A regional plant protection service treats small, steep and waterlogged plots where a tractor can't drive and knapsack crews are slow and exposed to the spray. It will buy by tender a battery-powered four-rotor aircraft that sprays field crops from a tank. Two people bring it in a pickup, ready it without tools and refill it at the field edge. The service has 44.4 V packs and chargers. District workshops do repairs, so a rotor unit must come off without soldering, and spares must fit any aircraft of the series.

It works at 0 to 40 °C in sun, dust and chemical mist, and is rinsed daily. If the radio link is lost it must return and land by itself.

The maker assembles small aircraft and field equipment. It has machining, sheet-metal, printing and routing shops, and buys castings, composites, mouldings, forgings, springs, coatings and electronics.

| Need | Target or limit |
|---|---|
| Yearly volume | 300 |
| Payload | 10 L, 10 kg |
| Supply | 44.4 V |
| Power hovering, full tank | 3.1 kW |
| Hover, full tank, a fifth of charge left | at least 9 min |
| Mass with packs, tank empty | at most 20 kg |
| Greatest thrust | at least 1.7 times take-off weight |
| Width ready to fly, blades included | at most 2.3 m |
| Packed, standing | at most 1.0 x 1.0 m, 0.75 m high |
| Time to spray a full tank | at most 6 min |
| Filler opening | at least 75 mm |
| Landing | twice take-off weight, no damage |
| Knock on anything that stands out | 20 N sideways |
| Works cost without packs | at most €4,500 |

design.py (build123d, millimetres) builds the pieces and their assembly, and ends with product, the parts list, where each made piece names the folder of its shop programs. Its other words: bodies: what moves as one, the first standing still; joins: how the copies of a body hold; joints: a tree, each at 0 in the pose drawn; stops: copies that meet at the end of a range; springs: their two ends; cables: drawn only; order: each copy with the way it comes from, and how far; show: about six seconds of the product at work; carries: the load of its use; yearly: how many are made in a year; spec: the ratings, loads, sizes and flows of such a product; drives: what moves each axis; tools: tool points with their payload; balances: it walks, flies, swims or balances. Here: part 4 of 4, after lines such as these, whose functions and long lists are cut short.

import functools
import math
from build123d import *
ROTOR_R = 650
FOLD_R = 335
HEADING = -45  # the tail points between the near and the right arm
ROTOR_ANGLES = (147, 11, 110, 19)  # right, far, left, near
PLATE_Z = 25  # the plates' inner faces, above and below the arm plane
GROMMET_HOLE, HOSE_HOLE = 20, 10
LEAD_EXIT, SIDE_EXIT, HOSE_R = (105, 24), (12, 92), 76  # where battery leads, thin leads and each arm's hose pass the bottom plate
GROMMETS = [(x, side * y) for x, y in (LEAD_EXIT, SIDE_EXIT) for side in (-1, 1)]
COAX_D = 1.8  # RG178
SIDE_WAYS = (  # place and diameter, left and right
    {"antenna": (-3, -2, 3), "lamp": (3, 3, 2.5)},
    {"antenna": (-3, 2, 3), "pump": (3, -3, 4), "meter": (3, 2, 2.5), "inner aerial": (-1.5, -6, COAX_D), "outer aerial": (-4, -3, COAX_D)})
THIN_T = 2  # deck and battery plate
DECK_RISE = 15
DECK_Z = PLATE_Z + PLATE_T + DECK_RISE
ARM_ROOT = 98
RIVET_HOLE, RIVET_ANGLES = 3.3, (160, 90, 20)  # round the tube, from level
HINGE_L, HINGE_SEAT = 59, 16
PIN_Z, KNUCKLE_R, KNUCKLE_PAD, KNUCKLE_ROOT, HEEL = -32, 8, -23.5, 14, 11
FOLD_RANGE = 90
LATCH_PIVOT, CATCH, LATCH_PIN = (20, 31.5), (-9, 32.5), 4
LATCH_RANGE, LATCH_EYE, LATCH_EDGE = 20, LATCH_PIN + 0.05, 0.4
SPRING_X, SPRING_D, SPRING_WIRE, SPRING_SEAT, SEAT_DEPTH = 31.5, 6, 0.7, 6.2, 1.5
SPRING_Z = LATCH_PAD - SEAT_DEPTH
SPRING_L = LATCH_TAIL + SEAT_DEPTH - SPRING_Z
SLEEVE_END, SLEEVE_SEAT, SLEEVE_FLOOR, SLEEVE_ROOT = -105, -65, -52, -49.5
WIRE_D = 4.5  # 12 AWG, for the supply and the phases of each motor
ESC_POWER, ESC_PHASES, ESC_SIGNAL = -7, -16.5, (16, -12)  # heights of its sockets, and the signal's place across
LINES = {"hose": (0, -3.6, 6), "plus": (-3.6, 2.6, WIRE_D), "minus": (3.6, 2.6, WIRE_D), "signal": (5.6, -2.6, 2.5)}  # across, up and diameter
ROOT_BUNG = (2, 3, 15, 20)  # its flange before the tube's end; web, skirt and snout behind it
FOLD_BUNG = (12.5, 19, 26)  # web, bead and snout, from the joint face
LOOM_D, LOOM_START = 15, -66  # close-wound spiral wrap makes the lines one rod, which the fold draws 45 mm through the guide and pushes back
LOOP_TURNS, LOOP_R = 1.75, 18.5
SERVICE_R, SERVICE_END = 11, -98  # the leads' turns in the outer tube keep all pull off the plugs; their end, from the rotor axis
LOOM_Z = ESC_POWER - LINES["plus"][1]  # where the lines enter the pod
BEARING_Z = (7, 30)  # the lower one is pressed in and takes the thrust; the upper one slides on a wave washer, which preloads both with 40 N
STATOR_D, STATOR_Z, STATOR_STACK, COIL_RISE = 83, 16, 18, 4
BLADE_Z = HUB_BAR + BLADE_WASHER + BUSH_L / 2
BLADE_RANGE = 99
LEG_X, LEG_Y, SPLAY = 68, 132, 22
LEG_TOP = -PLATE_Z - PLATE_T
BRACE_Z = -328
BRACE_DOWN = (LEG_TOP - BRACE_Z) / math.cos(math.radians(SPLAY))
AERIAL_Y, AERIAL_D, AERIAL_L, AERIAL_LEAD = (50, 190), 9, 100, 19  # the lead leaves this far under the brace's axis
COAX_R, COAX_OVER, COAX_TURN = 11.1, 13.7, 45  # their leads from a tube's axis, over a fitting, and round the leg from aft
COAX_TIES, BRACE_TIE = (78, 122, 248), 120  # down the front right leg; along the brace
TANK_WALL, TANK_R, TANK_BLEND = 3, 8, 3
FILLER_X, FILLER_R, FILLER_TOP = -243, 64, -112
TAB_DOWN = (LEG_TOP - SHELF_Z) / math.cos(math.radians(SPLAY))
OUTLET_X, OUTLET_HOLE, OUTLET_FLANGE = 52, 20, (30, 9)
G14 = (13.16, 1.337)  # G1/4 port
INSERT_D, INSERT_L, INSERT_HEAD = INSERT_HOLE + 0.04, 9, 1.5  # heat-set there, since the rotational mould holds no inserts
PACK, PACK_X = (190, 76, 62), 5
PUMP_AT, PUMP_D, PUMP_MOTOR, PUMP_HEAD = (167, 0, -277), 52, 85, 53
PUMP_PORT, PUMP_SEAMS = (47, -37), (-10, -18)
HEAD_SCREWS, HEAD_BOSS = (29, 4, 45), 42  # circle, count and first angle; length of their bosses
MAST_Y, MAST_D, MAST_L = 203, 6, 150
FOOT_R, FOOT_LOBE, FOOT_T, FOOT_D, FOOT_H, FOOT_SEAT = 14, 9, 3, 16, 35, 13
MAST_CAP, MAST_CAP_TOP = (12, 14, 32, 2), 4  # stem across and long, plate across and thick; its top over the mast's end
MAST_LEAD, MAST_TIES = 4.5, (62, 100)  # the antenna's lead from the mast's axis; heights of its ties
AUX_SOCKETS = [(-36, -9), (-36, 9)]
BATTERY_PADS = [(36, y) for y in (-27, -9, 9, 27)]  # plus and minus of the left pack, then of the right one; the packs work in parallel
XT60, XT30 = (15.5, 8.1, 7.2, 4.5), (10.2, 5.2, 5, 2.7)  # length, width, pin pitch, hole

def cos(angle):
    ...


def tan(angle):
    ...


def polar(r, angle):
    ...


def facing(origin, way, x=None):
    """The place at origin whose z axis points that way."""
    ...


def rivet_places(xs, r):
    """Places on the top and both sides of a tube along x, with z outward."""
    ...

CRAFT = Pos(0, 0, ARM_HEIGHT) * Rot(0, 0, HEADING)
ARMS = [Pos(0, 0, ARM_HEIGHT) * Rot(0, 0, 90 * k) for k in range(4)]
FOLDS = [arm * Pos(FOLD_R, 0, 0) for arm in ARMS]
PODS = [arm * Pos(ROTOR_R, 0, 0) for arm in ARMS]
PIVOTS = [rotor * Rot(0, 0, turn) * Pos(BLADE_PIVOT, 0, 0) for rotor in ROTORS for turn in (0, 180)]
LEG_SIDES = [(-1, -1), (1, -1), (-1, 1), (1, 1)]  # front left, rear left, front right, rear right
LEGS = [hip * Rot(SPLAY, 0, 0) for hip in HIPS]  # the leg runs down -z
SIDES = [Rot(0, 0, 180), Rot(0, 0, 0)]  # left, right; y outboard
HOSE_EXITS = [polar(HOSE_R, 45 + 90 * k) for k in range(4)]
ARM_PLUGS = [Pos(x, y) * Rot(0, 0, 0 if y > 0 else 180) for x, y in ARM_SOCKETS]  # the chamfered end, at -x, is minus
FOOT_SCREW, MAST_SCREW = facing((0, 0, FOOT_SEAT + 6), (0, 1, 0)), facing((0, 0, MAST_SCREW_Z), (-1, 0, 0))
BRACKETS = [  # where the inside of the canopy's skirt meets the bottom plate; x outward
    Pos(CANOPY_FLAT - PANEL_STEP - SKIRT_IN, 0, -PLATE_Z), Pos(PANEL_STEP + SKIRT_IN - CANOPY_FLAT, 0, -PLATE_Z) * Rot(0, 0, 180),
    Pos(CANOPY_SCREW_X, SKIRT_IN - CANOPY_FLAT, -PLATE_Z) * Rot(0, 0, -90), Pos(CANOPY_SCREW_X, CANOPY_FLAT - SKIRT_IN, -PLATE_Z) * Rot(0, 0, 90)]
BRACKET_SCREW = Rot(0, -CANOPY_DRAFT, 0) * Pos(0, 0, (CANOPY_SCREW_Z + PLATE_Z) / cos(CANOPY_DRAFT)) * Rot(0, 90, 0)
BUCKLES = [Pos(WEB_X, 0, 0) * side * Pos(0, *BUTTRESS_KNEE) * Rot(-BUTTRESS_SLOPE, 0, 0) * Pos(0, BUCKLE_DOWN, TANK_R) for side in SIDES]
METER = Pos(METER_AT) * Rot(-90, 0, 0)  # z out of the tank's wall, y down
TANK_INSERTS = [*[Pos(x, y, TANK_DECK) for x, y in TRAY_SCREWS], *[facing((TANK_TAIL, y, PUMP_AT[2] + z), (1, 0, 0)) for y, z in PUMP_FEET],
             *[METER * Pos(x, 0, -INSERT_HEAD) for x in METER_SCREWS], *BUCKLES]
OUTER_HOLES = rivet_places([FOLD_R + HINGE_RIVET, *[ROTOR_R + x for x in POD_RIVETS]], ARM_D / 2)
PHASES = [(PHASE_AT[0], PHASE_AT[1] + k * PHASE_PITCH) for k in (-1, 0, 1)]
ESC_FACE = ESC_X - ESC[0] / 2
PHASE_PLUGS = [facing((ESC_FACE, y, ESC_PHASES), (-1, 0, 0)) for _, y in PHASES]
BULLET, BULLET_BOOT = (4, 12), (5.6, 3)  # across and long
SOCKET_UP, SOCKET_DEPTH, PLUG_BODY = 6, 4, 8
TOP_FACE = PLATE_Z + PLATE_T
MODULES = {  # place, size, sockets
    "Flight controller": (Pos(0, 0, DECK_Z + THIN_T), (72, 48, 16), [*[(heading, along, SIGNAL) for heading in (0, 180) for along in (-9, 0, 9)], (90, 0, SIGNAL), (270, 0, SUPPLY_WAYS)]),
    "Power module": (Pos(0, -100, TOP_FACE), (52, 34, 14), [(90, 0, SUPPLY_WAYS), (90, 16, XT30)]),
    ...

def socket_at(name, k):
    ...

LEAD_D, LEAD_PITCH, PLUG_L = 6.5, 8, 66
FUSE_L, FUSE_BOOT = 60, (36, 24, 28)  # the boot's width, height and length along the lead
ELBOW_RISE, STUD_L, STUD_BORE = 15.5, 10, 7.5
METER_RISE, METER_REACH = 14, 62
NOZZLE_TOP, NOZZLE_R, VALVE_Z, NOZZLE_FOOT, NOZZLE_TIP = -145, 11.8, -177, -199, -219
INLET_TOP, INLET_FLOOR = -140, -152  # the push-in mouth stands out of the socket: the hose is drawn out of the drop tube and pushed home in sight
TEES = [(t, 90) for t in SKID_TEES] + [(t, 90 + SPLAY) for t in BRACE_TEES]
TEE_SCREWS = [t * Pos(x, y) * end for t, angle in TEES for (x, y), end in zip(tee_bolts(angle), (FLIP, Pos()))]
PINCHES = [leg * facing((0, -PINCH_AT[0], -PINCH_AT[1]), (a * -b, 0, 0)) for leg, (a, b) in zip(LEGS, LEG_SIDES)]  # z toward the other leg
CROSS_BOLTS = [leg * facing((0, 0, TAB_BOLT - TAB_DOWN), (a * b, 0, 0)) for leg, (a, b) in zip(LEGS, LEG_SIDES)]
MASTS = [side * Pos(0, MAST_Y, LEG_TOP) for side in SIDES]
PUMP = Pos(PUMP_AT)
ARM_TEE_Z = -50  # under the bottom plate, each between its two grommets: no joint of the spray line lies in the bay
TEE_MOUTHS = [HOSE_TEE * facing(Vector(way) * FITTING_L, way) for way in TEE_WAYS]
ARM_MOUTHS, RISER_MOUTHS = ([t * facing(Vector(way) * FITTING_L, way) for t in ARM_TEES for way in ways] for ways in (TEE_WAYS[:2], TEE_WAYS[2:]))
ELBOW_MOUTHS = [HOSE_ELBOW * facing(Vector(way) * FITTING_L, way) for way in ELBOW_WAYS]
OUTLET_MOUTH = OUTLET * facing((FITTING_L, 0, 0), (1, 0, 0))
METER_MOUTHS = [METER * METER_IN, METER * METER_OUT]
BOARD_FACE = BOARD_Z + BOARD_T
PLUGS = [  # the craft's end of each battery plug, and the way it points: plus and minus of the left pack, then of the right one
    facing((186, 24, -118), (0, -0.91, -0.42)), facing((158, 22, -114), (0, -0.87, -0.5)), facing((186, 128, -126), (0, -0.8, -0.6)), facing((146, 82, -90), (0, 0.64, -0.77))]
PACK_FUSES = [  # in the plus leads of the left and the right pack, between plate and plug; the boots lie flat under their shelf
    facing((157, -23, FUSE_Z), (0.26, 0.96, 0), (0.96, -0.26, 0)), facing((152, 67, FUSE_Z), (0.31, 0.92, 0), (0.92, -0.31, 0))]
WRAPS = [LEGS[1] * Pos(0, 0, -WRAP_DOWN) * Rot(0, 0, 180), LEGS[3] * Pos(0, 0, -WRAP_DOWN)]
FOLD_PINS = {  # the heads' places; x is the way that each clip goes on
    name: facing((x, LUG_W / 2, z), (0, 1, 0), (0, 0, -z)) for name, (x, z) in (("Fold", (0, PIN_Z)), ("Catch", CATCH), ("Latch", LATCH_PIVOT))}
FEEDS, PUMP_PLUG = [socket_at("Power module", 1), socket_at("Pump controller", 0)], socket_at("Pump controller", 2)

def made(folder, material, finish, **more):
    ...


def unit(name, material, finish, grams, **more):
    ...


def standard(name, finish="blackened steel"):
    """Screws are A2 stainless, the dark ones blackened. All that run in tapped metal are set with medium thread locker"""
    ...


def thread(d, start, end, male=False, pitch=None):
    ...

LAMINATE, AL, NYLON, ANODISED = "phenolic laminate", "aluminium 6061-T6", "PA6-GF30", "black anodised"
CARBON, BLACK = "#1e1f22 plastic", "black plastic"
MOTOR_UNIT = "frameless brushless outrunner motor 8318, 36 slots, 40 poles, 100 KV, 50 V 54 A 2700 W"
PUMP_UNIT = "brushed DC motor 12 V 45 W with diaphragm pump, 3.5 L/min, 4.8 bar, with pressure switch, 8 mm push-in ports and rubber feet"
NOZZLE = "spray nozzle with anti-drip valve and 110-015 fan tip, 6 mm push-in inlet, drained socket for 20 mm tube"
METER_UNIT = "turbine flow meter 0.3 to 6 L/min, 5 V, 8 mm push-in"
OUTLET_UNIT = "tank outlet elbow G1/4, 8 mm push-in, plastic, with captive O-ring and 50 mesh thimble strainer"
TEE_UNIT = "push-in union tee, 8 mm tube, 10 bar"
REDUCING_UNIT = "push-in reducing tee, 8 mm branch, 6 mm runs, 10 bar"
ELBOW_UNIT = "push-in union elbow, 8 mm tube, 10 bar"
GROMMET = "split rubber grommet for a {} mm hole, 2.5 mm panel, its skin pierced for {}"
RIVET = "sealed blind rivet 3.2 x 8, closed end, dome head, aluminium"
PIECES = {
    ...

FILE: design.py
    "Outlet boss": made("outlet_boss", "HDPE", "#f1eeea plastic", threads=[thread(G14[0], (0, 0, TANK_WALL), (0, 0, -OUTLET_FLANGE[1]), pitch=G14[1])]),
    "Battery pad": made("battery_pad", "rubber EPDM", "black rubber"),

    "Stator": unit(MOTOR_UNIT, "copper on silicon steel", "copper", 330),
    "Magnet ring": unit(MOTOR_UNIT, "steel and neodymium", "blackened steel", 215),
    "Bearing outer ring": {"bought": "BEARING 6001"},  # with lip seals on both sides
    "Bearing inner ring": {"bought": "BEARING 6001"},
    "Speed controller": unit("brushless speed controller 12S 80 A, potted, with heat plate, XT60 and 4 mm bullet sockets", "aluminium and resin", BLACK, 95),
    "Flight controller": unit("flight controller for sprayers, 5 V 3 W, with gyros, accelerometers, barometer, fence and return-to-home fail-safe", "aluminium", "dark grey paint", 90),
    "Power module": unit("power module 12S to 5 V 5 A, with voltage sensing, XT30 input and 6-way output", "aluminium", BLACK, 40),
    "Pump controller": unit("pump controller 12S to 12 V 6 A, with XT30 input, JST VH output and flow meter input", "aluminium", BLACK, 55),
    "Bus hub": unit("CAN bus hub module, 4 ports, 5 V, cased circuit board", "ABS", BLACK, 20),
    "Radio receiver": unit("diversity radio receiver 2.4 GHz, 5 V 1 W, with two MMCX aerial sockets", "ABS", BLACK, 15),
    "Aerial": unit("sleeve dipole aerial 2.4 GHz, 2 dBi, with saddle foot for 20 mm tube, 1 m coaxial lead and MMCX plug", "TPE", BLACK, 14),
    "Status lamp": unit("status lamp module 5 V 1 W", "PC", "clear", 10),
    "Antenna": unit("satellite receiver with compass, 5 V 0.5 W, 70 mm puck", "ASA", "white plastic", 45),
    "Arm socket": unit("XT60 board socket, 60 A", "nylon and brass", "yellow plastic", 4),
    **{name: unit("XT60 cable plug, 60 A", "nylon and brass", "yellow plastic", 4) for name in ("Arm plug", "Controller plug")},
    "Phase plug": unit("gold bullet plug 4 mm, 70 A, with insulating sleeve", "brass", BLACK, 1.2),
    "Module socket": unit("XT30 board socket, 15 A", "nylon and brass", "yellow plastic", 1),
    "Module plug": unit("XT30 cable plug, 15 A", "nylon and brass", "yellow plastic", 1),
    "Feed plug": unit("XT30 cable plug, 15 A, with shrouded contacts", "nylon and brass", "yellow plastic", 1),
    "Pump plug": unit("JST VH cable plug, 2-way, 10 A, latching", "nylon and brass", "white plastic", 0.8),
    "Red plug": unit("AS150 anti-spark plug pair, 7 mm, 150 A, red", "nylon and copper", "#c0222c plastic", 22),  # each pair is two halves that pull apart
    "Black plug": unit("XT150 plug pair, 6 mm, 150 A, black", "nylon and copper", BLACK, 18),
    "Pack fuse": unit("in-line fuse 250 A, 58 V DC, bolted between lugs for 8 AWG leads, in a boot", "nylon and copper", BLACK, 45),
    "Battery": unit("lithium polymer pack 12S 44.4 V 8 Ah 25C, with protection board and thermistor", "lithium polymer", "#cdbf9f plastic", 1950),
    "Battery strap": unit("hook-and-loop webbing strap 25 x 600", "fabric", "black fabric", 14, flexible=True),
    "Strap buckle": unit("screw-on webbing buckle 25 mm", "acetal (POM)", BLACK, 7),
    "Battery belt": unit("hook-and-loop strap 25 x 500, webbing", "fabric", "#1f2554 fabric", 12, flexible=True),
    "Leg wrap": unit("hook-and-loop strap 38 x 150, webbing", "fabric", "#1f2554 fabric", 4, flexible=True),
    "Pump motor": unit(PUMP_UNIT, "steel", "black paint", 270, threads=[thread(4, p.position, p.position + (0, 0, 9)) for p in PolarLocations(*HEAD_SCREWS)]),
    "Pump rotor": unit(PUMP_UNIT, "copper on silicon steel", "copper", 140),
    "Pump head": unit(PUMP_UNIT, "PP", "#c9cfd2 plastic", 95),
    "Pump switch": unit(PUMP_UNIT, "PP", BLACK, 25),
    "Flow meter": unit(METER_UNIT, "acetal (POM)", "grey plastic", 30),
    "Strainer": unit(OUTLET_UNIT, "PP", "blue plastic", 2),
    "Outlet elbow": unit(OUTLET_UNIT, "acetal (POM)", BLACK, 10, threads=[thread(G14[0], (0, 0, ELBOW_RISE), (0, 0, ELBOW_RISE + STUD_L), True, G14[1])]),
    "Hose tee": unit(TEE_UNIT, "acetal (POM)", BLACK, 10),
    "Arm tee": unit(REDUCING_UNIT, "acetal (POM)", BLACK, 10),
    "Breather valve": unit("two-way breather and pressure relief valve for a 6 mm hole, opens at 20 mbar", "rubber FKM", "black rubber", 0.4, flexible=True),
    "Hose elbow": unit(ELBOW_UNIT, "acetal (POM)", BLACK, 7),
    **{f"{name} collar": unit(of, "acetal (POM)", "#3550d8 plastic", 0.4) for name, of in (
        ("Tee", TEE_UNIT), ("Riser", REDUCING_UNIT), ("Arm", REDUCING_UNIT), ("Elbow", ELBOW_UNIT), ("Meter", METER_UNIT), ("Outlet", OUTLET_UNIT), ("Nozzle", NOZZLE))},
    "Nozzle body": unit(NOZZLE, "acetal (POM)", BLACK, 22, threads=[
        thread(24, (23, 0, VALVE_Z), (16, 0, VALVE_Z), True, 1.5), thread(21, (0, 0, NOZZLE_FOOT - 8), (0, 0, NOZZLE_FOOT), True, 1.5)]),
    "Nozzle knob": unit(NOZZLE, "acetal (POM)", BLACK, 8, threads=[thread(24, (0, 0, 0), (0, 0, 7), pitch=1.5)]),
    "Nozzle cap": unit(NOZZLE, "acetal (POM)", "#14a07a plastic", 7, threads=[thread(21, (0, 0, NOZZLE_FOOT), (0, 0, NOZZLE_FOOT - 8), pitch=1.5)]),

    **{name: unit(GROMMET.format(hole, lines), "rubber EPDM", "black rubber", grams, flexible=True) for name, hole, lines, grams in (
        ("Grommet", GROMMET_HOLE, "two 6.5 mm leads", 2.5), ("Left grommet", GROMMET_HOLE, "two thin leads", 2.9), ("Right grommet", GROMMET_HOLE, "five thin leads", 2.8),
        ("Hose grommet", HOSE_HOLE, "a 6 mm hose", 0.7))},
    "Lead bush": unit("oval rubber grommet sleeve for a 19 x 7 slot and three 4.5 mm leads, 8 long", "silicone", "black rubber", 0.9, flexible=True),
    "Way sleeve": unit("rubber grommet sleeve for a 20 mm hole, 11 long", "silicone", "black rubber", 0.9, flexible=True),
    "Mast tie": unit("cable tie 2.5 x 100, nylon, 80 N", "PA6", BLACK, 0.1, flexible=True),
    **{name: unit("cable tie 3.6 x 140, nylon, 180 N", "PA6", BLACK, 0.6, flexible=True) for name in ("Bung tie", "Aerial tie", "Coax tie")},
    "Lead tie": unit("nylon cable tie 4.8 x 120, drawn flat round two leads", "PA6", BLACK, 0.6),
    "Canopy washer": unit("rubber washer M3, 3 x 6 x 1", "rubber EPDM", "black rubber", 0.03),
    "Skid plug": unit("domed rubber end plug for 20 x 1 tube", "rubber EPDM", "black rubber", 2),
    "Plate spacer": unit("aluminium round spacer M3 x 50, threaded, outside 6", "aluminium", ANODISED, 3, threads=[thread(3, (0, 0, 0), (0, 0, 2 * PLATE_Z))]),
    "Deck post": unit("aluminium round spacer M3 x 15, threaded, outside 6", "aluminium", ANODISED, 0.9, threads=[thread(3, (0, 0, 0), (0, 0, DECK_RISE))]),
    "Board spacer": unit("round spacer M3 x 6, bore 3.4, outside 7, nylon", "PA6", "white plastic", 0.2),
    "Tank insert": unit("heat-set blind insert M4, knurled 7 x 9 for a 6.6 hole, flanged, brass", "brass C360", "brass", 2.6, threads=[thread(4, (0, 0, INSERT_HEAD), (0, 0, 1 - INSERT_L))]),
    "Tank sleeve": unit("aluminium round spacer M5 x 30, bore 5.3, outside 8", "aluminium", ANODISED, 2.3),
    "Tank bush": unit("flanged rubber mounting bush for a 12 mm hole and an 8 mm sleeve, flange 18 x 5, 60 Shore A", "rubber EPDM", "black rubber", 2),
    "Wave washer": unit("wave spring washer for bearing 6001, 27.6 x 23 x 0.3, 40 N", "spring steel", "bright steel", 0.43, flexible=True),
    "Fold bush": unit("wrapped composite bush 6 x 8 x 10", "bronze and PTFE", "bronze", 1.6),
    "Blade washer": unit("shim ring DIN 988, 9 x 15 x 0.5, stainless", "stainless steel 304", "stainless steel", 0.45),
    "Disc spring": unit("disc spring DIN 2093 C, 18 x 9.2 x 0.45, 214 N, stainless", "stainless spring steel 301", "stainless steel", 0.66, flexible=True),
    "Plate washer": unit("thick washer DIN 7349 M4, 4.3 x 12 x 1.6, stainless", "stainless steel 304", "stainless steel", 1.25),
    "End washer": unit("thick shaft end washer M5, 5.3 x 16 x 3, stainless", "stainless steel 304", "stainless steel", 4.2),
    "Tank washer": unit("large or penny washer M5, 20 x 1.2, stainless", "stainless steel 304", "stainless steel", 2.75),
    **{name: unit(RIVET, "aluminium", "aluminium", 0.3, set=True) for name in ("Inner rivet", "Outer rivet", "Drop rivet")},
    "Fold pin": unit("headed hinge pin 6 g6, grip 24, grooved for an E-clip, hardened stainless", "stainless steel 420", "stainless steel", 6.5),
    **{name: unit("headed hinge pin 4 g6, grip 24, grooved for an E-clip, hardened stainless", "stainless steel 420", "stainless steel", 3) for name in ("Catch pin", "Latch pin")},
    "Fold clip": standard("DIN6799 5", "stainless steel"),
    **{name: standard("DIN6799 3.2", "stainless steel") for name in ("Catch clip", "Latch clip")},
    "Clinch nut": standard("CLINCH M3", "stainless steel"),
    "Mast set screw": standard("ISO4026 M3x5", "stainless steel"),
    "Nozzle screw": standard("TAPPING 2.9x6.5"),
    **{name: standard(size, "stainless steel") for size, names in {
        "ISO4762 M3x8": ("Spacer screw", "Deck screw", "Controller screw"),
        "ISO4762 M3x10": ("Frame screw", "Locating screw", "Bracket bolt", "Fuse bolt"),
        "ISO4762 M3x12": ("Shelf bolt", "Foot bolt", "Flange bolt"),
        "ISO4762 M3x14": ("Side bolt",),
        "ISO4762 M3x16": ("Board bolt", "Pinch bolt"),
        "ISO4762 M3x30": ("Cross bolt",),
        "ISO4762 M4x10": ("Meter screw", "Buckle screw"),
        "ISO4762 M4x16": ("Pump screw",),
        "ISO4762 M4x25": ("Clamp bolt",),
        "ISO4762 M4x50": ("Head screw",),
        "TAPPING 3.5x13": ("Tee screw",),
        "ISO4762 M5x45": ("Tank bolt",),
        "ISO7380 M3x8": ("Cover screw",),
        "ISO7380 M4x10": ("Hub screw", "Plate screw"),
        "ISO7380 M5x12": ("End screw",),
        "ISO10642 M3x12": ("Strap screw",),
        "ISO10642 M4x12": ("Motor screw",),
        "ISO7089 M4": ("Pump washer",),
        "ISO10511 M3": ("Bracket nut", "Fuse nut", "Board nut", "Shelf nut", "Foot nut", "Flange nut", "Pinch nut", "Cross nut"),
        "ISO7040 M5": ("Tank nut",)}.items() for name in names},
    "Canopy screw": standard("ISO7380 M3x8"),
    "Mast cap screw": standard("ISO4762 M3x5"),
    "Blade bolt": standard("ISO7380 M5x30"),
}

ARM_NAMES = ("right", "far", "left", "near")
SPIN = (-1, 1, -1, 1)  # the side rotors turn clockwise, seen from above


def some(name, *numbers):
    return [f"{name}-{n}" for n in numbers]


def first(name, count, skip=0):
    return some(name, *range(skip + 1, skip + count + 1))


def share(name, k, count=1):
    """The copies that belong to the k-th of several like groups."""
    return first(name, count, k * count)


def one(name, k):
    return f"{name}-{k + 1}"


def spot(place, *point):
    return [round(v, 3) for v in (place * Pos(*point)).position]


def way(place, *direction):
    return [round(v, 5) for v in ((place * Pos(*direction)).position - place.position).normalized()]


def blade_copy(k, j):
    return one("Blade CW" if SPIN[k] < 0 else "Blade CCW", k // 2 * 2 + j)


def washers(k, j):
    """The lower and the upper one on a blade's sleeve."""
    return [one("Blade washer", 2 * k + j), one("Blade washer", 8 + 2 * k + j)]


BODIES, JOINTS, STOPS, SPRINGS, DRIVES, JOINS = {"frame": ["Bottom plate-1"], "pump rotor": ["Pump rotor-1"]}, [], [], [], [], []
ACROSS = [round((90 * k + 90 - angle + 90) % 180 - 90) for k, angle in enumerate(ROTOR_ANGLES)]  # turns each propeller square to its arm
for k, side in enumerate(ARM_NAMES):
    fold, pod, arm, rotor, hook = FOLDS[k], PODS[k], f"{side} arm", f"{side} rotor", f"{side} latch"
    BODIES[arm] = [copy for name, count in {
        "Outer socket": 1, "Fold bush": 1, "Latch pin": 1, "Latch clip": 1, "Latch spring": 1, "Outer tube": 1, "Outer rivet": len(OUTER_HOLES), "Motor pod": 1,
        "Speed controller": 1, "Controller screw": 2, "Controller plug": 1, "Phase plug": 3, "Wave washer": 1,
        "Pod cover": 1, "Cover screw": 3, "Drop tube": 1, "Drop rivet": 2, "Nozzle body": 1, "Nozzle knob": 1, "Nozzle cap": 1, "Nozzle collar": 1, "Nozzle screw": 2, "Way sleeve": 1,
        "Stator base": 1, "Stator": 1, "Motor screw": 4, "Lead bush": 1, "Bearing outer ring": 2, "Fold bung": 1}.items() for copy in share(name, k, count)] + [one("Bung tie", 4 + k)]
    BODIES[hook] = [one("Latch", k)]
    BODIES[rotor] = [*washers(k, 0), *washers(k, 1), *[copy for name, count in {
        "Bell": 1, "Magnet ring": 1, "Rotor shaft": 1, "Bearing inner ring": 2, "Bearing spacer": 1, "End washer": 1, "End screw": 1, "Propeller hub": 1, "Hub screw": 4,
        "Propeller strap": 1, "Strap screw": 2, "Pivot sleeve": 2, "Disc spring": 2, "Blade bolt": 2}.items() for copy in share(name, k, count)]]
    JOINTS += [
        {"name": f"{side} fold", "type": "hinge", "on": "frame", "moves": arm, "at": spot(fold, 0, 0, PIN_Z), "axis": way(fold, 0, 1, 0), "range": [0, FOLD_RANGE],
         "after": {hook: LATCH_RANGE, rotor: ACROSS[k]}, "holds_by": [one("Latch", k), one("Catch pin", k)]},  # once released, the arm is lowered by hand
        {"name": hook, "type": "hinge", "on": arm, "moves": hook, "at": spot(fold, LATCH_PIVOT[0], 0, LATCH_PIVOT[1]), "axis": way(fold, 0, 1, 0), "range": [0, LATCH_RANGE]},
        {"name": rotor, "type": "hinge", "on": arm, "moves": rotor, "at": spot(pod, 0, 0, BEARING_Z[1]), "axis": [0, 0, 1]}]
    STOPS += [{"joint": f"{side} fold", "at": end, "between": [one("Outer socket", k), one("Inner socket", k)]} for end in (0, FOLD_RANGE)]
    STOPS += [{"joint": hook, "at": end, "between": [one("Latch", k), one("Outer socket", k)]} for end in (0, LATCH_RANGE)]
    SPRINGS.append({"copy": one("Latch spring", k), "from": [arm, spot(fold, SPRING_X, 0, SPRING_Z)], "to": [hook, spot(fold, SPRING_X, 0, SPRING_Z + SPRING_L)]})
    DRIVES.append({"joint": rotor, "by": [one("Stator", k), one("Magnet ring", k)], "rated": 2.6, "peak": 5.1, "speed": 24000, "brake": False})
    for j in (0, 1):
        name = f"{side} blade {j + 1}"
        bush = one("Blade bush", 2 * k + j)
        BODIES[name] = [blade_copy(k, j), bush]
        JOINS.append([blade_copy(k, j), bush, "overmould"])
        JOINTS.append({"name": name, "type": "hinge", "on": rotor, "moves": name, "at": spot(PIVOTS[2 * k + j], 0, 0, BLADE_Z), "axis": [0, 0, 1],
                       "range": [-BLADE_RANGE, BLADE_RANGE], "holds_by": [washers(k, j)[1], bush]})
    JOINS += [[one(a, k), one(b, k), how] for a, b, how in (
        ("Inner socket", "Inner tube", "glue"), ("Outer socket", "Outer tube", "glue"), ("Motor pod", "Outer tube", "glue"), ("Drop tube", "Pod cover", "glue"),
        ("Fold clip", "Fold pin", "snap"), ("Catch clip", "Catch pin", "snap"), ("Latch clip", "Latch pin", "snap"), ("Fold bush", "Outer socket", "press"),
        ("Stator", "Stator base", "glue"), ("Magnet ring", "Bell", "glue"), ("Rotor shaft", "Bell", "press"), ("Clinch nut", "Canopy bracket", "press"),
        ("Lead bush", "Motor pod", "press"), ("Way sleeve", "Motor pod", "press"), ("Leg socket", "Leg", "clamp"), ("Arm foam", "Inner tube", "press"),
        ("Root bung", "Inner tube", "press"), ("Fold bung", "Outer socket", "press"), ("Bung tie", "Root bung", "tie"))]
    JOINS += [[one("Bung tie", 4 + k), one("Fold bung", k), "tie"], [one("Coax tie", k), "Leg-3" if k < 3 else "Brace-1", "tie"]]
    JOINS += [[one("Aerial tie", k), held, "tie"] for held in ("Brace-1", one("Aerial", k // 2))]
    JOINS += [[one("Tank bush", n), held, "press"] for n in (k, k + 4) for held in ("Tank-1", one("Tank sleeve", k))]
    JOINS.append([one("Arm plug", k), one("Arm socket", k), "press"])  # all plugs hold by their sprung pins, and are pulled by hand
    JOINS += [[copy, one("Speed controller", k), "press"] for copy in share("Controller plug", k) + share("Phase plug", k, 3)]
    JOINS += [[one("Bearing outer ring", 2 * k), one("Stator base", k), "press"], [one("Mast tie", k), one("Mast", k // 2), "tie"]]
    JOINS += [[copy, one("Inner tube", k), "clamp"] for copy in share("Lower clamp", k, 2) + share("Upper clamp", k, 2)]
    JOINS += [[one("Skid tee", n), tube_copy, "clamp"] for n in (k, k + 4) for tube_copy in (one("Leg", k), one("Skid", k // 2))]
    JOINS += [[one("Arm seal", k), "Canopy-1", "glue"], [one("Arm socket", k), "Distribution board-1", "solder"],
              [one("Skid sleeve", k), one("Skid", k // 2), "glue"], [one("Skid plug", k), one("Skid", k // 2), "press"]]
for k in (0, 1):
    JOINS += [[one(f"Brace tee {hand}", k), tube_copy, "clamp"] for hand in ("left", "right") for tube_copy in (one("Leg", 2 * k), "Brace-1")]
    JOINS += [[one(a, k), one(b, k), how] for a, b, how in (("Mast cap", "Mast", "glue"), ("Antenna", "Mast cap", "glue"), ("Module plug", "Module socket", "press"), ("Battery", "Battery pad", "rests"))]
    JOINS += [[one("Module socket", k), "Distribution board-1", "solder"], [one("Battery pad", k), "Battery plate-1", "glue"], [one("Leg wrap", k), one("Leg", 2 * k + 1), "tie"],
              ["Battery strap-1", one("Battery", k), "tie"], ["Battery belt-1", one("Battery", k), "tie"], [one("Lead tie", k), one("Grommet", k), "rests"]]
    JOINS.append(["Battery strap-1", one("Strap buckle", k), "sew"])  # only the left end is sewn; the right is drawn through its buckle and laid back on its hook tape
ALL_GROMMETS = [*first("Grommet", 2), "Left grommet-1", "Right grommet-1", *first("Hose grommet", 4)]
JOINS += [*[[copy, "Bottom plate-1", "press"] for copy in ALL_GROMMETS], ["Rim gasket-1", "Bottom plate-1", "glue"]]
JOINS += [["Feed plug-1", "Power module-1", "press"], ["Feed plug-2", "Pump controller-1", "press"], ["Pump plug-1", "Pump controller-1", "press"]]
JOINS += [[copy, "Tank-1", "press"] for copy in first("Tank insert", len(TANK_INSERTS))]
JOINS += [[f"{name}-1", under, "glue"] for name, under in (("Flight controller", "Deck-1"), ("Power module", "Top plate-1"), ("Pump controller", "Top plate-1"),
                                                           ("Bus hub", "Top plate-1"), ("Radio receiver", "Top plate-1"), ("Status lamp", "Bottom plate-1"))]  # on foam tape, as are the antennas
JOINS += [[copy, "Fuse shelf-1", "glue"] for copy in first("Pack fuse", 2)]  # on foam tape too
JOINS += [["Outlet boss-1", "Tank-1", "weld"], ["Filler neck-1", "Tank-1", "weld"], ["Breather valve-1", "Filler cap-1", "press"], ["Cap gasket-1", "Filler cap-1", "press"]]
# These come assembled in their bought units; a release collar slides 1 mm there
JOINS += [["Pump switch-1", "Pump head-1", "press"], ["Strainer-1", "Outlet elbow-1", "press"]]
for name, body, count, bodies in (("Tee", "Hose tee", 3, 1), ("Riser", "Arm tee", 1, 2), ("Arm", "Arm tee", 2, 2), ("Elbow", "Hose elbow", 2, 1), ("Meter", "Flow meter", 2, 1),
                                  ("Outlet", "Outlet elbow", 1, 1), ("Nozzle", "Nozzle body", 1, 4)):
    JOINS += [[copy, one(body, k), "press"] for k in range(bodies) for copy in share(f"{name} collar", k, count)]
JOINTS.append({"name": "pump", "type": "hinge", "on": "frame", "moves": "pump rotor", "at": spot(CRAFT * PUMP, 0, 0, 40), "axis": [0, 0, 1]})
DRIVES.append({"joint": "pump", "by": ["Pump motor-1", "Pump rotor-1"], "rated": 0.1, "peak": 0.2, "speed": 18000, "brake": False})


# ---------------------------------------------------------------- order of assembly

def put(copies, place=CRAFT, toward=(0, 0, 1), travel=60):
    return {"put": [copies] if isinstance(copies, str) else copies, "from": way(place, *toward), "travel": travel}


def start(*copies):
    return {"put": list(copies)}


def each(copies, places, travel=40, toward=(0, 0, 1)):
    return [put(copy, place, toward, travel) for copy, place in zip(copies, places)]


def tied(*copies):
    return {"put": list(copies), "in_place": "tied"}


def group(name, steps, place=CRAFT, toward=(0, 0, 1), travel=60):
    return [{"group": name, "steps": steps}, put("@" + name, place, toward, travel)]


BELOW, OUTWARD = (0, 0, -1), (1, 0, 0)


def bolted(bolt, nut, count, skip=0):
    return [put(first(bolt, count, skip), travel=90), put(first(nut, count, skip), toward=BELOW, travel=20)]


def arm_steps(k):
    side, fold, pod, own = ARM_NAMES[k], FOLDS[k], PODS[k], lambda name, count=1: share(name, k, count)
    bearing = lambda j: [one("Bearing outer ring", 2 * k + j), one("Bearing inner ring", 2 * k + j)]
    sideways = [pod * facing((0, 0, 0), (0, s, 0)) for s in (-1, 1)]
    rotor = [start(*own("Bell")), put(own("Magnet ring"), toward=BELOW), put(own("Rotor shaft"))]
    motor = [start(*own("Stator base")), put(bearing(0), toward=BELOW), put(own("Bearing spacer")), put(own("Wave washer")), put(bearing(1)), put(own("Stator")),
             *group(f"{side} bell", rotor), put(own("End washer"), toward=BELOW), put(own("End screw"), toward=BELOW)]
    drop = [start(*own("Pod cover")), put(own("Drop tube"), toward=BELOW, travel=70), *each(own("Drop rivet", 2), sideways)]
    nozzle = [put([one(f"Nozzle {part}", k) for part in ("body", "knob", "cap", "collar")], toward=BELOW), *each(own("Nozzle screw", 2), sideways)]  # last, on its hose
    bunged = lambda name, n: group(f"{side} {name.lower()}", [start(*own(name)), tied(one("Bung tie", n))], fold, (-1, 0, 0), 40)
    controller = [start(*own("Speed controller")), put(own("Controller plug") + own("Phase plug", 3), pod, (-1, 0, 0), 20)]
    pinned = lambda name: [put(own(f"{name} pin"), fold * FOLD_PINS[name]), put(own(f"{name} clip"), fold * FOLD_PINS[name], (-1, 0, 0), 15)]
    power = [start(*own("Motor pod")), put(own("Way sleeve"), fold, (-1, 0, 0), 70), *group(f"{side} motor", motor), put(own("Motor screw", 4), toward=BELOW),
             put(own("Lead bush"), toward=BELOW), *group(f"{side} controller", controller, toward=BELOW), put(own("Controller screw", 2), toward=BELOW)]
    outer = [start(*own("Outer socket")), put(own("Fold bush"), fold, (0, 1, 0)), put(own("Latch spring")), put(own("Latch")), *pinned("Latch"),
             put(own("Outer tube"), fold, OUTWARD), *group(f"{side} pod", power, fold, OUTWARD), *each(own("Outer rivet", len(OUTER_HOLES)), [ARMS[k] * p for p in OUTER_HOLES]),
             *bunged("Fold bung", 4 + k)]
    socket = [start(*own("Inner socket")), put(own("Loom guide"), fold, (-1, 0, 0), 70)]
    return [start(*own("Inner tube")), put(own("Arm foam"), fold, (-1, 0, 0), 100), *group(f"{side} socket", socket, fold, OUTWARD),
            *each(own("Inner rivet", len(RIVET_ANGLES)), [fold * p for p in rivet_places([0], 1)]), *group(f"{side} outer arm", outer, fold, OUTWARD), *pinned("Fold"), *pinned("Catch"),
            *bunged("Root bung", k), *group(f"{side} drop", drop, toward=BELOW), put(own("Cover screw", 3), toward=BELOW, travel=20), *nozzle]


def propeller_steps(k):
    own, layer = lambda name, count=1: share(name, k, count), lambda n: put([washers(k, j)[n] for j in (0, 1)])
    blades = [step for j in (0, 1) for step in group(f"blade {2 * k + j + 1}", [start(one("Blade bush", 2 * k + j)), put(blade_copy(k, j))])]  # moulded round its bush
    return [put(own("Propeller hub")), put(own("Hub screw", 4)), put(own("Pivot sleeve", 2)), layer(0), *blades, layer(1),
            put(own("Disc spring", 2)), put(own("Propeller strap")), put(own("Strap screw", 2)), put(own("Blade bolt", 2))]


def tee_steps(n, front, back):
    place = CRAFT * TEES[n][0]
    return [put(front, place, travel=30), put(back, place, BELOW, 30), *each(share("Tee screw", n, 2), in_craft(TEE_SCREWS[2 * n:]), 30)]


def in_craft(places):
    return [CRAFT * p for p in places]


def over_ledge(name, lift):
    """Brings the four copies along the tank's ledges, and lowers them."""
    return [{"put": [one(name, k)], "path": [spot(Rot(0, 0, HEADING), *move) for move in ((0, 0, lift), (a * 400, 0, 0))]} for k, (a, b) in enumerate(LEG_SIDES)]


TANK_STEPS = [
    start("Tank-1"), *each(first("Tank insert", len(TANK_INSERTS)), in_craft(TANK_INSERTS), 15),
    put("Outlet boss-1", toward=BELOW), put(["Outlet elbow-1", "Outlet collar-1", "Strainer-1"], toward=BELOW, travel=90),
    *group("pump", [start("Pump motor-1", "Pump rotor-1", "Pump head-1", "Pump switch-1"), put(first("Head screw", 4), toward=BELOW, travel=80)], toward=OUTWARD),
    put(first("Pump washer", 4), toward=OUTWARD), put(first("Pump screw", 4), toward=OUTWARD),
    put(first("Tank bush", 4), toward=BELOW, travel=20), put(first("Tank bush", 4, 4), travel=20), put(first("Tank sleeve", 4), travel=40),
    put("Battery plate-1"), put(first("Plate washer", 4)), put(first("Plate screw", 4)), put(first("Battery pad", 2)),
    *each(first("Strap buckle", 2), in_craft(BUCKLES)), *each(first("Buckle screw", 2), in_craft(BUCKLES)),
    put("Filler neck-1"), *group("cap", [start("Filler cap-1"), put("Breather valve-1"), put("Cap gasket-1", toward=BELOW)])]
ORDER = [
    start("Bottom plate-1"), put(ALL_GROMMETS), put("Rim gasket-1"), put(first("Lower clamp", 8)), put(first("Frame screw", 16), toward=BELOW),
    put(first("Plate spacer", 4)), put(first("Spacer screw", 4), toward=BELOW), put(first("Mast shelf", 2), toward=BELOW), *bolted("Shelf bolt", "Shelf nut", 4),
    put("Fuse shelf-1", toward=BELOW), *bolted("Fuse bolt", "Fuse nut", 1),
    *[step for k, b in enumerate(in_craft(BRACKETS)) for step in group(f"bracket {k + 1}", [start(one("Canopy bracket", k)), put(one("Clinch nut", k), b * BRACKET_SCREW, BELOW)])],
    put(first("Bracket bolt", 4) + first("Side bolt", 4), travel=90), put(first("Bracket nut", 8), toward=BELOW, travel=20), put(first("Board spacer", 4)),
    *group("board", [start("Distribution board-1"), put(first("Arm socket", 4) + first("Module socket", 2))]), *bolted("Board bolt", "Board nut", 4), put(first("Lead tie", 2)),
    put(first("Leg socket", 4), toward=BELOW), *bolted("Flange bolt", "Flange nut", 16), put("Status lamp-1", toward=BELOW),
    *[step for k, leg in enumerate(in_craft(LEGS)) for step in group(f"leg {k + 1}", [
        start(one("Leg", k)), put(one("Tank clamp", k), leg, travel=220), put(one("Cross bolt", k), CRAFT * CROSS_BOLTS[k]), put(one("Cross nut", k), CRAFT * CROSS_BOLTS[k], BELOW)], leg, BELOW)],
    *each(first("Pinch bolt", 4), in_craft(PINCHES), 30, BELOW), *each(first("Pinch nut", 4), in_craft(PINCHES), 20),
    put(first("Skid", 2), toward=BELOW), *[step for k in range(4) for step in tee_steps(k, one("Skid tee", k), one("Skid tee", k + 4))],
    *each(first("Skid sleeve", 4), in_craft([a * b for a in SIDES for b in SIDES]), 200, OUTWARD), *each(first("Skid plug", 4), in_craft([a * b for a in SIDES for b in SIDES]), 30, OUTWARD),
    *group("tank", TANK_STEPS, toward=OUTWARD, travel=620), put(first("Tank bolt", 4), toward=BELOW, travel=320),
    *over_ledge("Tank washer", 13), *over_ledge("Tank nut", 12),
    put("Brace-1", toward=BELOW, travel=200), *[step for k in (0, 1) for step in tee_steps(4 + k, one("Brace tee left", k), one("Brace tee right", k))],
    put(first("Aerial", 2), toward=BELOW, travel=30), tied(*first("Aerial tie", 4)),
    put(["Flow meter-1", *first("Meter collar", 2)], toward=(0, 1, 0), travel=30), put(first("Meter screw", 2), toward=(0, 1, 0), travel=20),
    put(["Hose tee-1", *first("Tee collar", 3)], toward=OUTWARD), put(["Hose elbow-1", *first("Elbow collar", 2)], toward=BELOW),
    *[put([one("Arm tee", k), one("Riser collar", k), *share("Arm collar", k, 2)], toward=(2 * k - 1, 0, 0), travel=120) for k in (0, 1)],
    *[step for k, side in enumerate(ARM_NAMES) for step in group(f"whole {side} arm", arm_steps(k), travel=60)],
    put(first("Upper clamp", 8)), put(first("Clamp bolt", 16)),
    *group("top", [start("Top plate-1"), put(first("Deck post", 4)), put(first("Deck screw", 4), toward=BELOW)]),
    put(first("Frame screw", 16, 16)), put(first("Locating screw", 4)), put(first("Spacer screw", 4, 4)),
    put(first("Arm plug", 4) + first("Module plug", 2), travel=80), put("Deck-1"), put(first("Deck screw", 4, 4)),
    put([f"{name}-1" for name in MODULES if name != "Status lamp"]), *each([*first("Feed plug", 2), "Pump plug-1"], in_craft([*FEEDS, PUMP_PLUG]), 15), tied(*first("Coax tie", 4)),
    put(first("Mast foot", 2)), *bolted("Foot bolt", "Foot nut", 6), put(first("Mast", 2)), *each(first("Mast set screw", 2), in_craft(MASTS), 20, (0, 1, 0)),
    *group("canopy", [start("Canopy-1"), *each(first("Arm seal", 4), ARMS, 30, OUTWARD)], travel=220),
    *[step for name in ("Canopy washer", "Canopy screw") for step in each(first(name, 4), in_craft([b * BRACKET_SCREW for b in BRACKETS]), 20)],
    put(first("Mast cap", 2)), *each(first("Mast cap screw", 2), in_craft([m * MAST_SCREW for m in MASTS]), 20), put(first("Antenna", 2)), tied(*first("Mast tie", 4)),
    *[step for k in range(4) for step in propeller_steps(k)],
    *each(first("Battery", 2), [CRAFT] * 2, 260, OUTWARD),
    {"put": ["Battery strap-1"], "in_place": "threaded"}, {"put": ["Battery belt-1"], "in_place": "threaded"}, {"put": first("Leg wrap", 2), "in_place": "wound"},
    put(first("Red plug", 2) + first("Black plug", 2) + first("Pack fuse", 2), toward=OUTWARD)]


# ---------------------------------------------------------------- leads and hoses

def run(body, frame, d, *corners):
    """Points and headings along straight runs between these corners. Two bends share the run between them by what each needs for a radius of three diameters."""
    points = [(frame * Pos(*c)).position for c in corners]
    legs = [b - a for a, b in zip(points, points[1:])]
    ways = [leg.normalized() for leg in legs]
    turns = [0, *[before.get_angle(after) for before, after in zip(ways, ways[1:])], 0]
    needs = [3 * d * tan(turn / 2) + 0.01 for turn in turns]
    stations = [(points[0], ways[0])]
    for k in range(1, len(ways)):
        room = min(legs[k - 1].length / (needs[k - 1] + needs[k]), legs[k].length / (needs[k] + needs[k + 1])) * needs[k]
        back = min(room, max(1.05 * needs[k], d * (3 - turns[k] / 50)))
        stations += [(points[k] - ways[k - 1] * back, ways[k - 1]), (points[k] + ways[k] * back, ways[k])]
    stations.append((points[-1], ways[-1]))
    kept = [s for s, previous in zip(stations, [None, *stations]) if not previous or (s[0] - previous[0]).length > 0.5]
    return [[body, [round(v, 2) for v in p], [round(v, 3) for v in w]] for p, w in kept]


def cable(d, finish, *corners, frame=CRAFT, body="frame"):
    return {"d": d, "finish": finish, "through": run(body, frame, d, *corners)}


def out_of(place, *distances):
    """Points along the z axis of a mouth or plug."""
    return [tuple((place * Pos(0, 0, s)).position) for s in distances]


def socket_of(name, k, *distances):
    return out_of(socket_at(name, k), *distances)


def station(body, frame, *point):
    return [body, spot(frame, *point), way(frame, 1, 0, 0)]


def slack_loop(body, frame, begin, end, r, wide, angle, turns):
    """Points and headings of a line along x that leaves the radius r at that angle, swings out to the radius wide, and is back after these turns."""
    point = lambda s: Vector(begin + s * (end - begin), *polar(wide - (wide - r) * cos(180 * s) ** 4, angle + 360 * turns * s * s * (3 - 2 * s)))
    return [[body, spot(frame, *point(n / 20)), way(frame, *(point(n / 20 + 0.001) - point(n / 20 - 0.001)))] for n in range(21)]


def through_fold(k, across, up):
    """In the guide's throat, and in the fold bung's web."""
    return [station("frame", FOLDS[k], -HINGE_SEAT, across, up), station(f"{ARM_NAMES[k]} arm", FOLDS[k], FOLD_BUNG[0], across, up)]

def along_arm(k, line, finish, inboard, outboard):
    """From the body through the root bung, the fold's slack, the guide, the fold bung and the pod's slack to the pod."""
    (across, up, d), arm = LINES[line], f"{ARM_NAMES[k]} arm"
    r, angle, twist = math.hypot(across, up), math.degrees(math.atan2(up, across)), 360 * LOOP_TURNS
    to_arm = lambda p: tuple((Rot(0, 0, -45 - 90 * k) * Pos(*p)).position)
    return {"d": d, "finish": finish, "through": [
        *run("frame", ARMS[k], d, *map(to_arm, inboard), (HOSE_R, across, up), (ARM_ROOT - ROOT_BUNG[0], across, up)),
        *slack_loop("frame", ARMS[k], ARM_ROOT + ROOT_BUNG[-1], FOLD_R + LOOM_START, r, LOOP_R - d / 2, angle, LOOP_TURNS),
        *through_fold(k, *polar(r, angle + twist)),
        *slack_loop(arm, FOLDS[k], FOLD_BUNG[-1], ROTOR_R + SERVICE_END - FOLD_R, r, (LOOP_R if line == "hose" else SERVICE_R) - d / 2, angle + twist, -LOOP_TURNS),
        *run(arm, PODS[k], d, (SLEEVE_FLOOR - 2, across, LOOM_Z + up), *outboard)]}


# Supply rails
#   44.4 V (43.1 to 50.4): two 12S packs in parallel on the distribution board; over 70 A in hover, 218 A at most, which is 109 A in each pack's 8 AWG leads and 150 A plugs.
#     Either red plug (7 mm) fits either pack's plus and either black one (6 mm) its minus, and no other way. The packs are charged as a pair. Pulling both red plugs cuts everything.
#     A 250 A fuse in each plus lead bears the whole peak if the other pack drops out, and opens on a short.
#     Each rotor, 54 A at most: board socket, two 12 AWG leads through the arm, 80 A speed controller, three 12 AWG phase leads; its signal lead comes from the flight controller.
#     Two fused twin leads with XT30 plugs (15 A) feed the power module and the pump controller. This rail is in no other kind of socket; the chamfered end of every XT60 and XT30 is minus.
#   12 V, 4 A: pump controller, JST VH plug (10 A), twin lead to the pump. The flow meter's three cores (5 V) end in the pump controller's 3-way socket.
#   5 V, 3 A: power module, 6-way lead with two cores a pole, flight controller; from there the receiver, and through the hub both antennas and the lamp.
#     Each lead from the flight controller on has four cores: plus, ground and a signal pair. A coaxial lead runs from the receiver to each aerial.
# Fail-safe
#   If the link is lost, the flight controller shuts the pump, hovers for 3 s, flies home by the satellite receivers and lands under power; without a fix it lands where it is.
#   It does the same when the packs fall to 43.1 V or the flow meter finds the tank empty. In the air, only the radio's kill switch stops the rotors.
#   A fence holds it over the plot, at 6 m/s at most.
RED, WIRE, HOSE = "#c0222c rubber", "black rubber", "#dfe6d8 plastic"
PLUG_TOP = BOARD_FACE + 3 * XT60[1]
CABLES = []
for k, plug in enumerate(ARM_PLUGS):
    aft, right, arm = (1, -1, -1, 1)[k], (1, 1, -1, -1)[k], f"{ARM_NAMES[k]} arm"
    on_arm = lambda *p: tuple((Rot(0, 0, 45 + 90 * k) * Pos(*p)).position)
    for side, line, finish in ((-1, "plus", RED), (1, "minus", WIRE)):
        pin = plug * Pos(-side * XT60[2] / 2, 0)
        CABLES.append(along_arm(k, line, finish, [*out_of(pin, PLUG_TOP, 27), on_arm(62, side * 7, 20)], [(ESC_FACE - 2 * XT60[1], side * XT60[2] / 2, ESC_POWER)]))
    slot, (y, z), (across, up, _) = (aft * 52, right * 3), ESC_SIGNAL, LINES["signal"]
    CABLES.append(along_arm(k, "signal", "grey rubber", [*socket_of("Flight controller", (2, 3, 5, 0)[k], -4, 6), (*slot, DECK_Z + THIN_T + SOCKET_UP), (*slot, -8), on_arm(60, 7, -8)],
                            [(-38, across, LOOM_Z + up), (-27, y, z), (ESC_FACE + 4, y, z)]))
    CABLES.append(along_arm(k, "hose", HOSE, [*out_of(ARM_MOUTHS[(2, 0, 1, 3)[k]], -12), (*HOSE_EXITS[k], ARM_TEE_Z)],
                            [(-44.5, 0, LOOM_Z + LINES["hose"][1]), (0, 0, -30), (0, 0, INLET_FLOOR)]))
    CABLES.append({"d": LOOM_D, "finish": BLACK, "through": [station("frame", FOLDS[k], LOOM_START, 0, 0), *through_fold(k, 0, 0)]})
    for (x, y), socket in zip(PHASES, PHASE_PLUGS):
        CABLES.append(cable(WIRE_D, WIRE, (x, y, STATOR_Z - COIL_RISE), (x, y, ESC_PHASES), *out_of(socket, BULLET_BOOT[1]), frame=PODS[k], body=arm))

LOOPS = [  # of each battery lead: from the grommet to its fuse or plug, and from the plug to its pack
    ([], [(172, -104, -134), (132, -90, -126), (126, -58, -104)]),
    ([(130, 10, -72), (154, 52, -68)], [(150, -72, -112), (134, -26, -98)]),
    ([], [(150, 24, -160), (132, 16, -104)]),
    ([], [(148, 128, -196), (146, 74, -176), (132, 62, -112)])]
for k, ((x, y), plug, (down, back)) in enumerate(zip(BATTERY_PADS, PLUGS, LOOPS)):
    finish, exit_y = (RED, WIRE)[k % 2], math.copysign(LEAD_EXIT[1], y) + (k % 2 - 0.5) * LEAD_PITCH
    lead = [(x, y, BOARD_FACE), (x, y, 15), (LEAD_EXIT[0], exit_y, 15), (LEAD_EXIT[0], exit_y, -52), *down]
    if finish == RED:  # each plus lead is parted by its fuse
        fuse = PACK_FUSES[k // 2]
        CABLES.append(cable(LEAD_D, finish, *lead, *out_of(fuse, -28, 0)))
        lead = out_of(fuse, FUSE_L, FUSE_L + 28)
    CABLES.append(cable(LEAD_D, finish, *lead, *out_of(plug, -28, 0)))
    CABLES.append(cable(LEAD_D, finish, *out_of(plug, PLUG_L, PLUG_L + 26), *back, (PACK_X + PACK[0] / 2, *back[-1][1:])))


def through_side(k, name, below, above):
    """Two corners, under and over the left or the right grommet."""
    (x, y), (dx, dy, _) = GROMMETS[2 + k], SIDE_WAYS[k][name]
    return [(x + dx, y + dy, z) for z in (below, above)]


for k, name in enumerate(("Power module", "Pump controller")):
    (x, y), side = AUX_SOCKETS[k], 2 * k - 1
    CABLES.append(cable(4, RED, (x, y, BOARD_FACE + 3 * XT30[1]), (x, y, 16), (-24 + 6 * k, side * 36, TOP_FACE + SOCKET_UP), *out_of(FEEDS[k], 24, PLUG_BODY)))
    CABLES.append(cable(2.5, "grey rubber", *socket_of(name, k, -4, 18), *socket_of("Flight controller", 7 - k, 18, -4)))
    mast = lambda u, z, out=0: (u, side * (MAST_Y + out), z)
    CABLES.append(cable(3, WIRE, mast(-21, LEG_TOP + FOOT_SEAT + MAST_L + MAST_CAP_TOP), mast(-21, 128), mast(-MAST_LEAD, 110), mast(-MAST_LEAD, 54), mast(-3, 42, 7), mast(10, 28, 7), mast(24, 0, -6),
                        (42, side * 182, -22), (40, side * 168, -42), (30, side * 122, -46), *through_side(k, "antenna", -46, 2),
                        (-30, side * 52, 2), (-44, side * 18, 2), (-48, side * 14, TOP_FACE + SOCKET_UP), *socket_of("Bus hub", 3 * k, 22, -4)))
for k, (name, to) in enumerate((("Radio receiver", 1), ("Bus hub", 4))):
    CABLES.append(cable(4, "grey rubber", *socket_of(name, k, -4, 6), (76 - 152 * k, 0, 50.5), *socket_of("Flight controller", to, -4)))
CABLES.append(cable(2.5, WIRE, *socket_of("Status lamp", 0, -4, 5), (112, -44, -42), *through_side(0, "lamp", -42, 18), (-26, -14, 18),
                    (-40, 9, TOP_FACE + SOCKET_UP), (-60, 9, TOP_FACE + SOCKET_UP), *socket_of("Bus hub", 2, 14, -4)))
wrapped = lambda k, x, *downs: [tuple((WRAPS[k] * Pos(x, 0, -s)).position) for s in downs]
for name, socket, end, shift, source in (("pump", 2, PLUG_BODY, 0, [*out_of(PUMP, PUMP_MOTOR + 10, PUMP_MOTOR + 24), (130, 6, -168), (126, 100, -160), (120, 150, -140)]),
                                         ("meter", 3, -4, 5, [*out_of(METER, METER_RISE + 10, METER_RISE + 42), (112, 192, -160)])):
    well = socket_of("Pump controller", socket, 38)[0]
    CABLES.append(cable(SIDE_WAYS[1][name][2], WIRE, *source, *wrapped(1, 13 + shift, 54 - 2 * shift, -4), (88, 112 + shift, shift - 56), *through_side(1, name, shift - 56, 12 + shift),
                        (well[0], well[1], 8), well, *socket_of("Pump controller", socket, end)))
on_leg = lambda down, r, angle: tuple((LEGS[2] * Pos(*polar(r, angle), -down)).position)
for k, (name, y) in enumerate(zip(("inner aerial", "outer aerial"), AERIAL_Y)):
    side, under = 2 * k - 1, BRACE_Z - AERIAL_LEAD
    beside = lambda r, along: (r - LEG_X, along, BRACE_Z - side * (COAX_D / 2 + 0.1))
    brace = [beside(COAX_OVER, y + 24)] if k else [beside(COAX_OVER, y + 24), beside(COAX_R, y + 44), beside(COAX_R, BRACE_TIE + 18), beside(COAX_OVER, BRACE_TIE + 38)]
    leg = [on_leg(down, r, angle + side * 5) for down, r, angle in (
        (BRACE_DOWN + 2 * side, COAX_OVER, 0), (BRACE_DOWN - 34, COAX_OVER, 0), (COAX_TIES[2] + 18, COAX_R, COAX_TURN), (TAB_DOWN + 40, COAX_R, COAX_TURN), (TAB_DOWN + 24, COAX_OVER, COAX_TURN),
        (TAB_DOWN - 42, COAX_OVER, COAX_TURN), (COAX_TIES[1] + 10, COAX_R, COAX_TURN), (COAX_TIES[0] - 14 - 2 * k, COAX_R, COAX_TURN))]
    well = (30 - 3 * k, 52 + k)
    CABLES.append(cable(COAX_D, WIRE, (AERIAL_D / 2 + 1 - LEG_X, y, under), (16 - LEG_X, y, under), *brace, *leg, (-36, 138 + 3 * k, -56 + 3 * k), *through_side(1, name, -52 + 4 * k, -12 + 6 * k),
                        (*well, -12 + 6 * k), (*well, TOP_FACE + SOCKET_UP + 4 * k), *socket_of("Radio receiver", 1 + k, 34 - 8 * k, -4)))

# Liquid: sump, strainer, pump, flow meter, the tee by the tank, a riser to each tee under the body, and from there one unbroken 6 mm hose to each nozzle
PORTS = [PUMP * facing((0, side * PUMP_PORT[0], PUMP_PORT[1]), (0, side, 0)) for side in (-1, 1)]
CABLES += [
    cable(8, HOSE, *out_of(OUTLET_MOUTH, -12, 44), (128, -104, -330), *out_of(PORTS[0], 46, -12)),
    cable(8, HOSE, *out_of(PORTS[1], -12, 66), *out_of(METER_MOUTHS[0], 24, -12)),
    cable(8, HOSE, *out_of(METER_MOUTHS[1], -12, 44), (104, 60, -334), (104, -50, -334), (140, -128, -280), (176, -160, -240), *out_of(TEE_MOUTHS[0], 44, -12)),
    cable(8, HOSE, *out_of(TEE_MOUTHS[1], -12, 34), *out_of(ELBOW_MOUTHS[0], 60, -12)),
    cable(8, HOSE, *out_of(ELBOW_MOUTHS[1], -12, 100), (-104, -130, -56), *out_of(RISER_MOUTHS[0], 32, -12)),
    cable(8, HOSE, *out_of(TEE_MOUTHS[2], -12, 50), *wrapped(0, 15, 56, -8), (84, -100, -60), (4, -48, -54), *out_of(RISER_MOUTHS[1], 31, -12))]


def all_arms(joint, values):
    return {f"{side} {joint}": value for side, value in zip(ARM_NAMES, values)}


product = {
    "name": "Four-rotor crop sprayer, 10 L",
    "yearly": 300,
    "pieces": PIECES,
    "bodies": BODIES,
    "joins": JOINS,
    "joints": JOINTS,
    "stops": STOPS,
    "springs": SPRINGS,
    "drives": DRIVES,
    "tools": [{"on": "Tank-1", "at": spot(CRAFT, -30, 0, -205), "payload_kg": 10}],
    "balances": True,
    "cables": CABLES,
    "order": ORDER,
    "carries": [{"on": ["Tank-1"], "newtons": 100}],
    "spec": {"grams": 16000, "volts": 44.4, "watts": 3100,
             # The tank breathes through its cap and bears only the head of its liquid; the pump's pressure acts from its outlet to the nozzles.
             "loads": [{"in": "Tank-1", "bar": 0.03}, {"in": "Nozzle body-1", "bar": 4.8}],
             "flows": [{"of": "water", "bar": 0.03, "in": spot(CRAFT, FILLER_X, 0, FILLER_TOP), "out": spot(CRAFT * OUTLET_MOUTH, 0, 0, -8), "bore": 1}]},
    "show": [
        {"move": {**all_arms("rotor", ACROSS), **all_arms("latch", [LATCH_RANGE] * 4)}, "seconds": 0.6},
        {"move": all_arms("fold", [FOLD_RANGE] * 4), "seconds": 1},
        {"move": all_arms("fold", [0] * 4), "seconds": 1},
        {"move": all_arms("latch", [0] * 4), "seconds": 0.3},
        {"move": {**all_arms("rotor", [1800 * s for s in SPIN]), "pump": 1440}, "seconds": 3.5, "steady": True}],
}
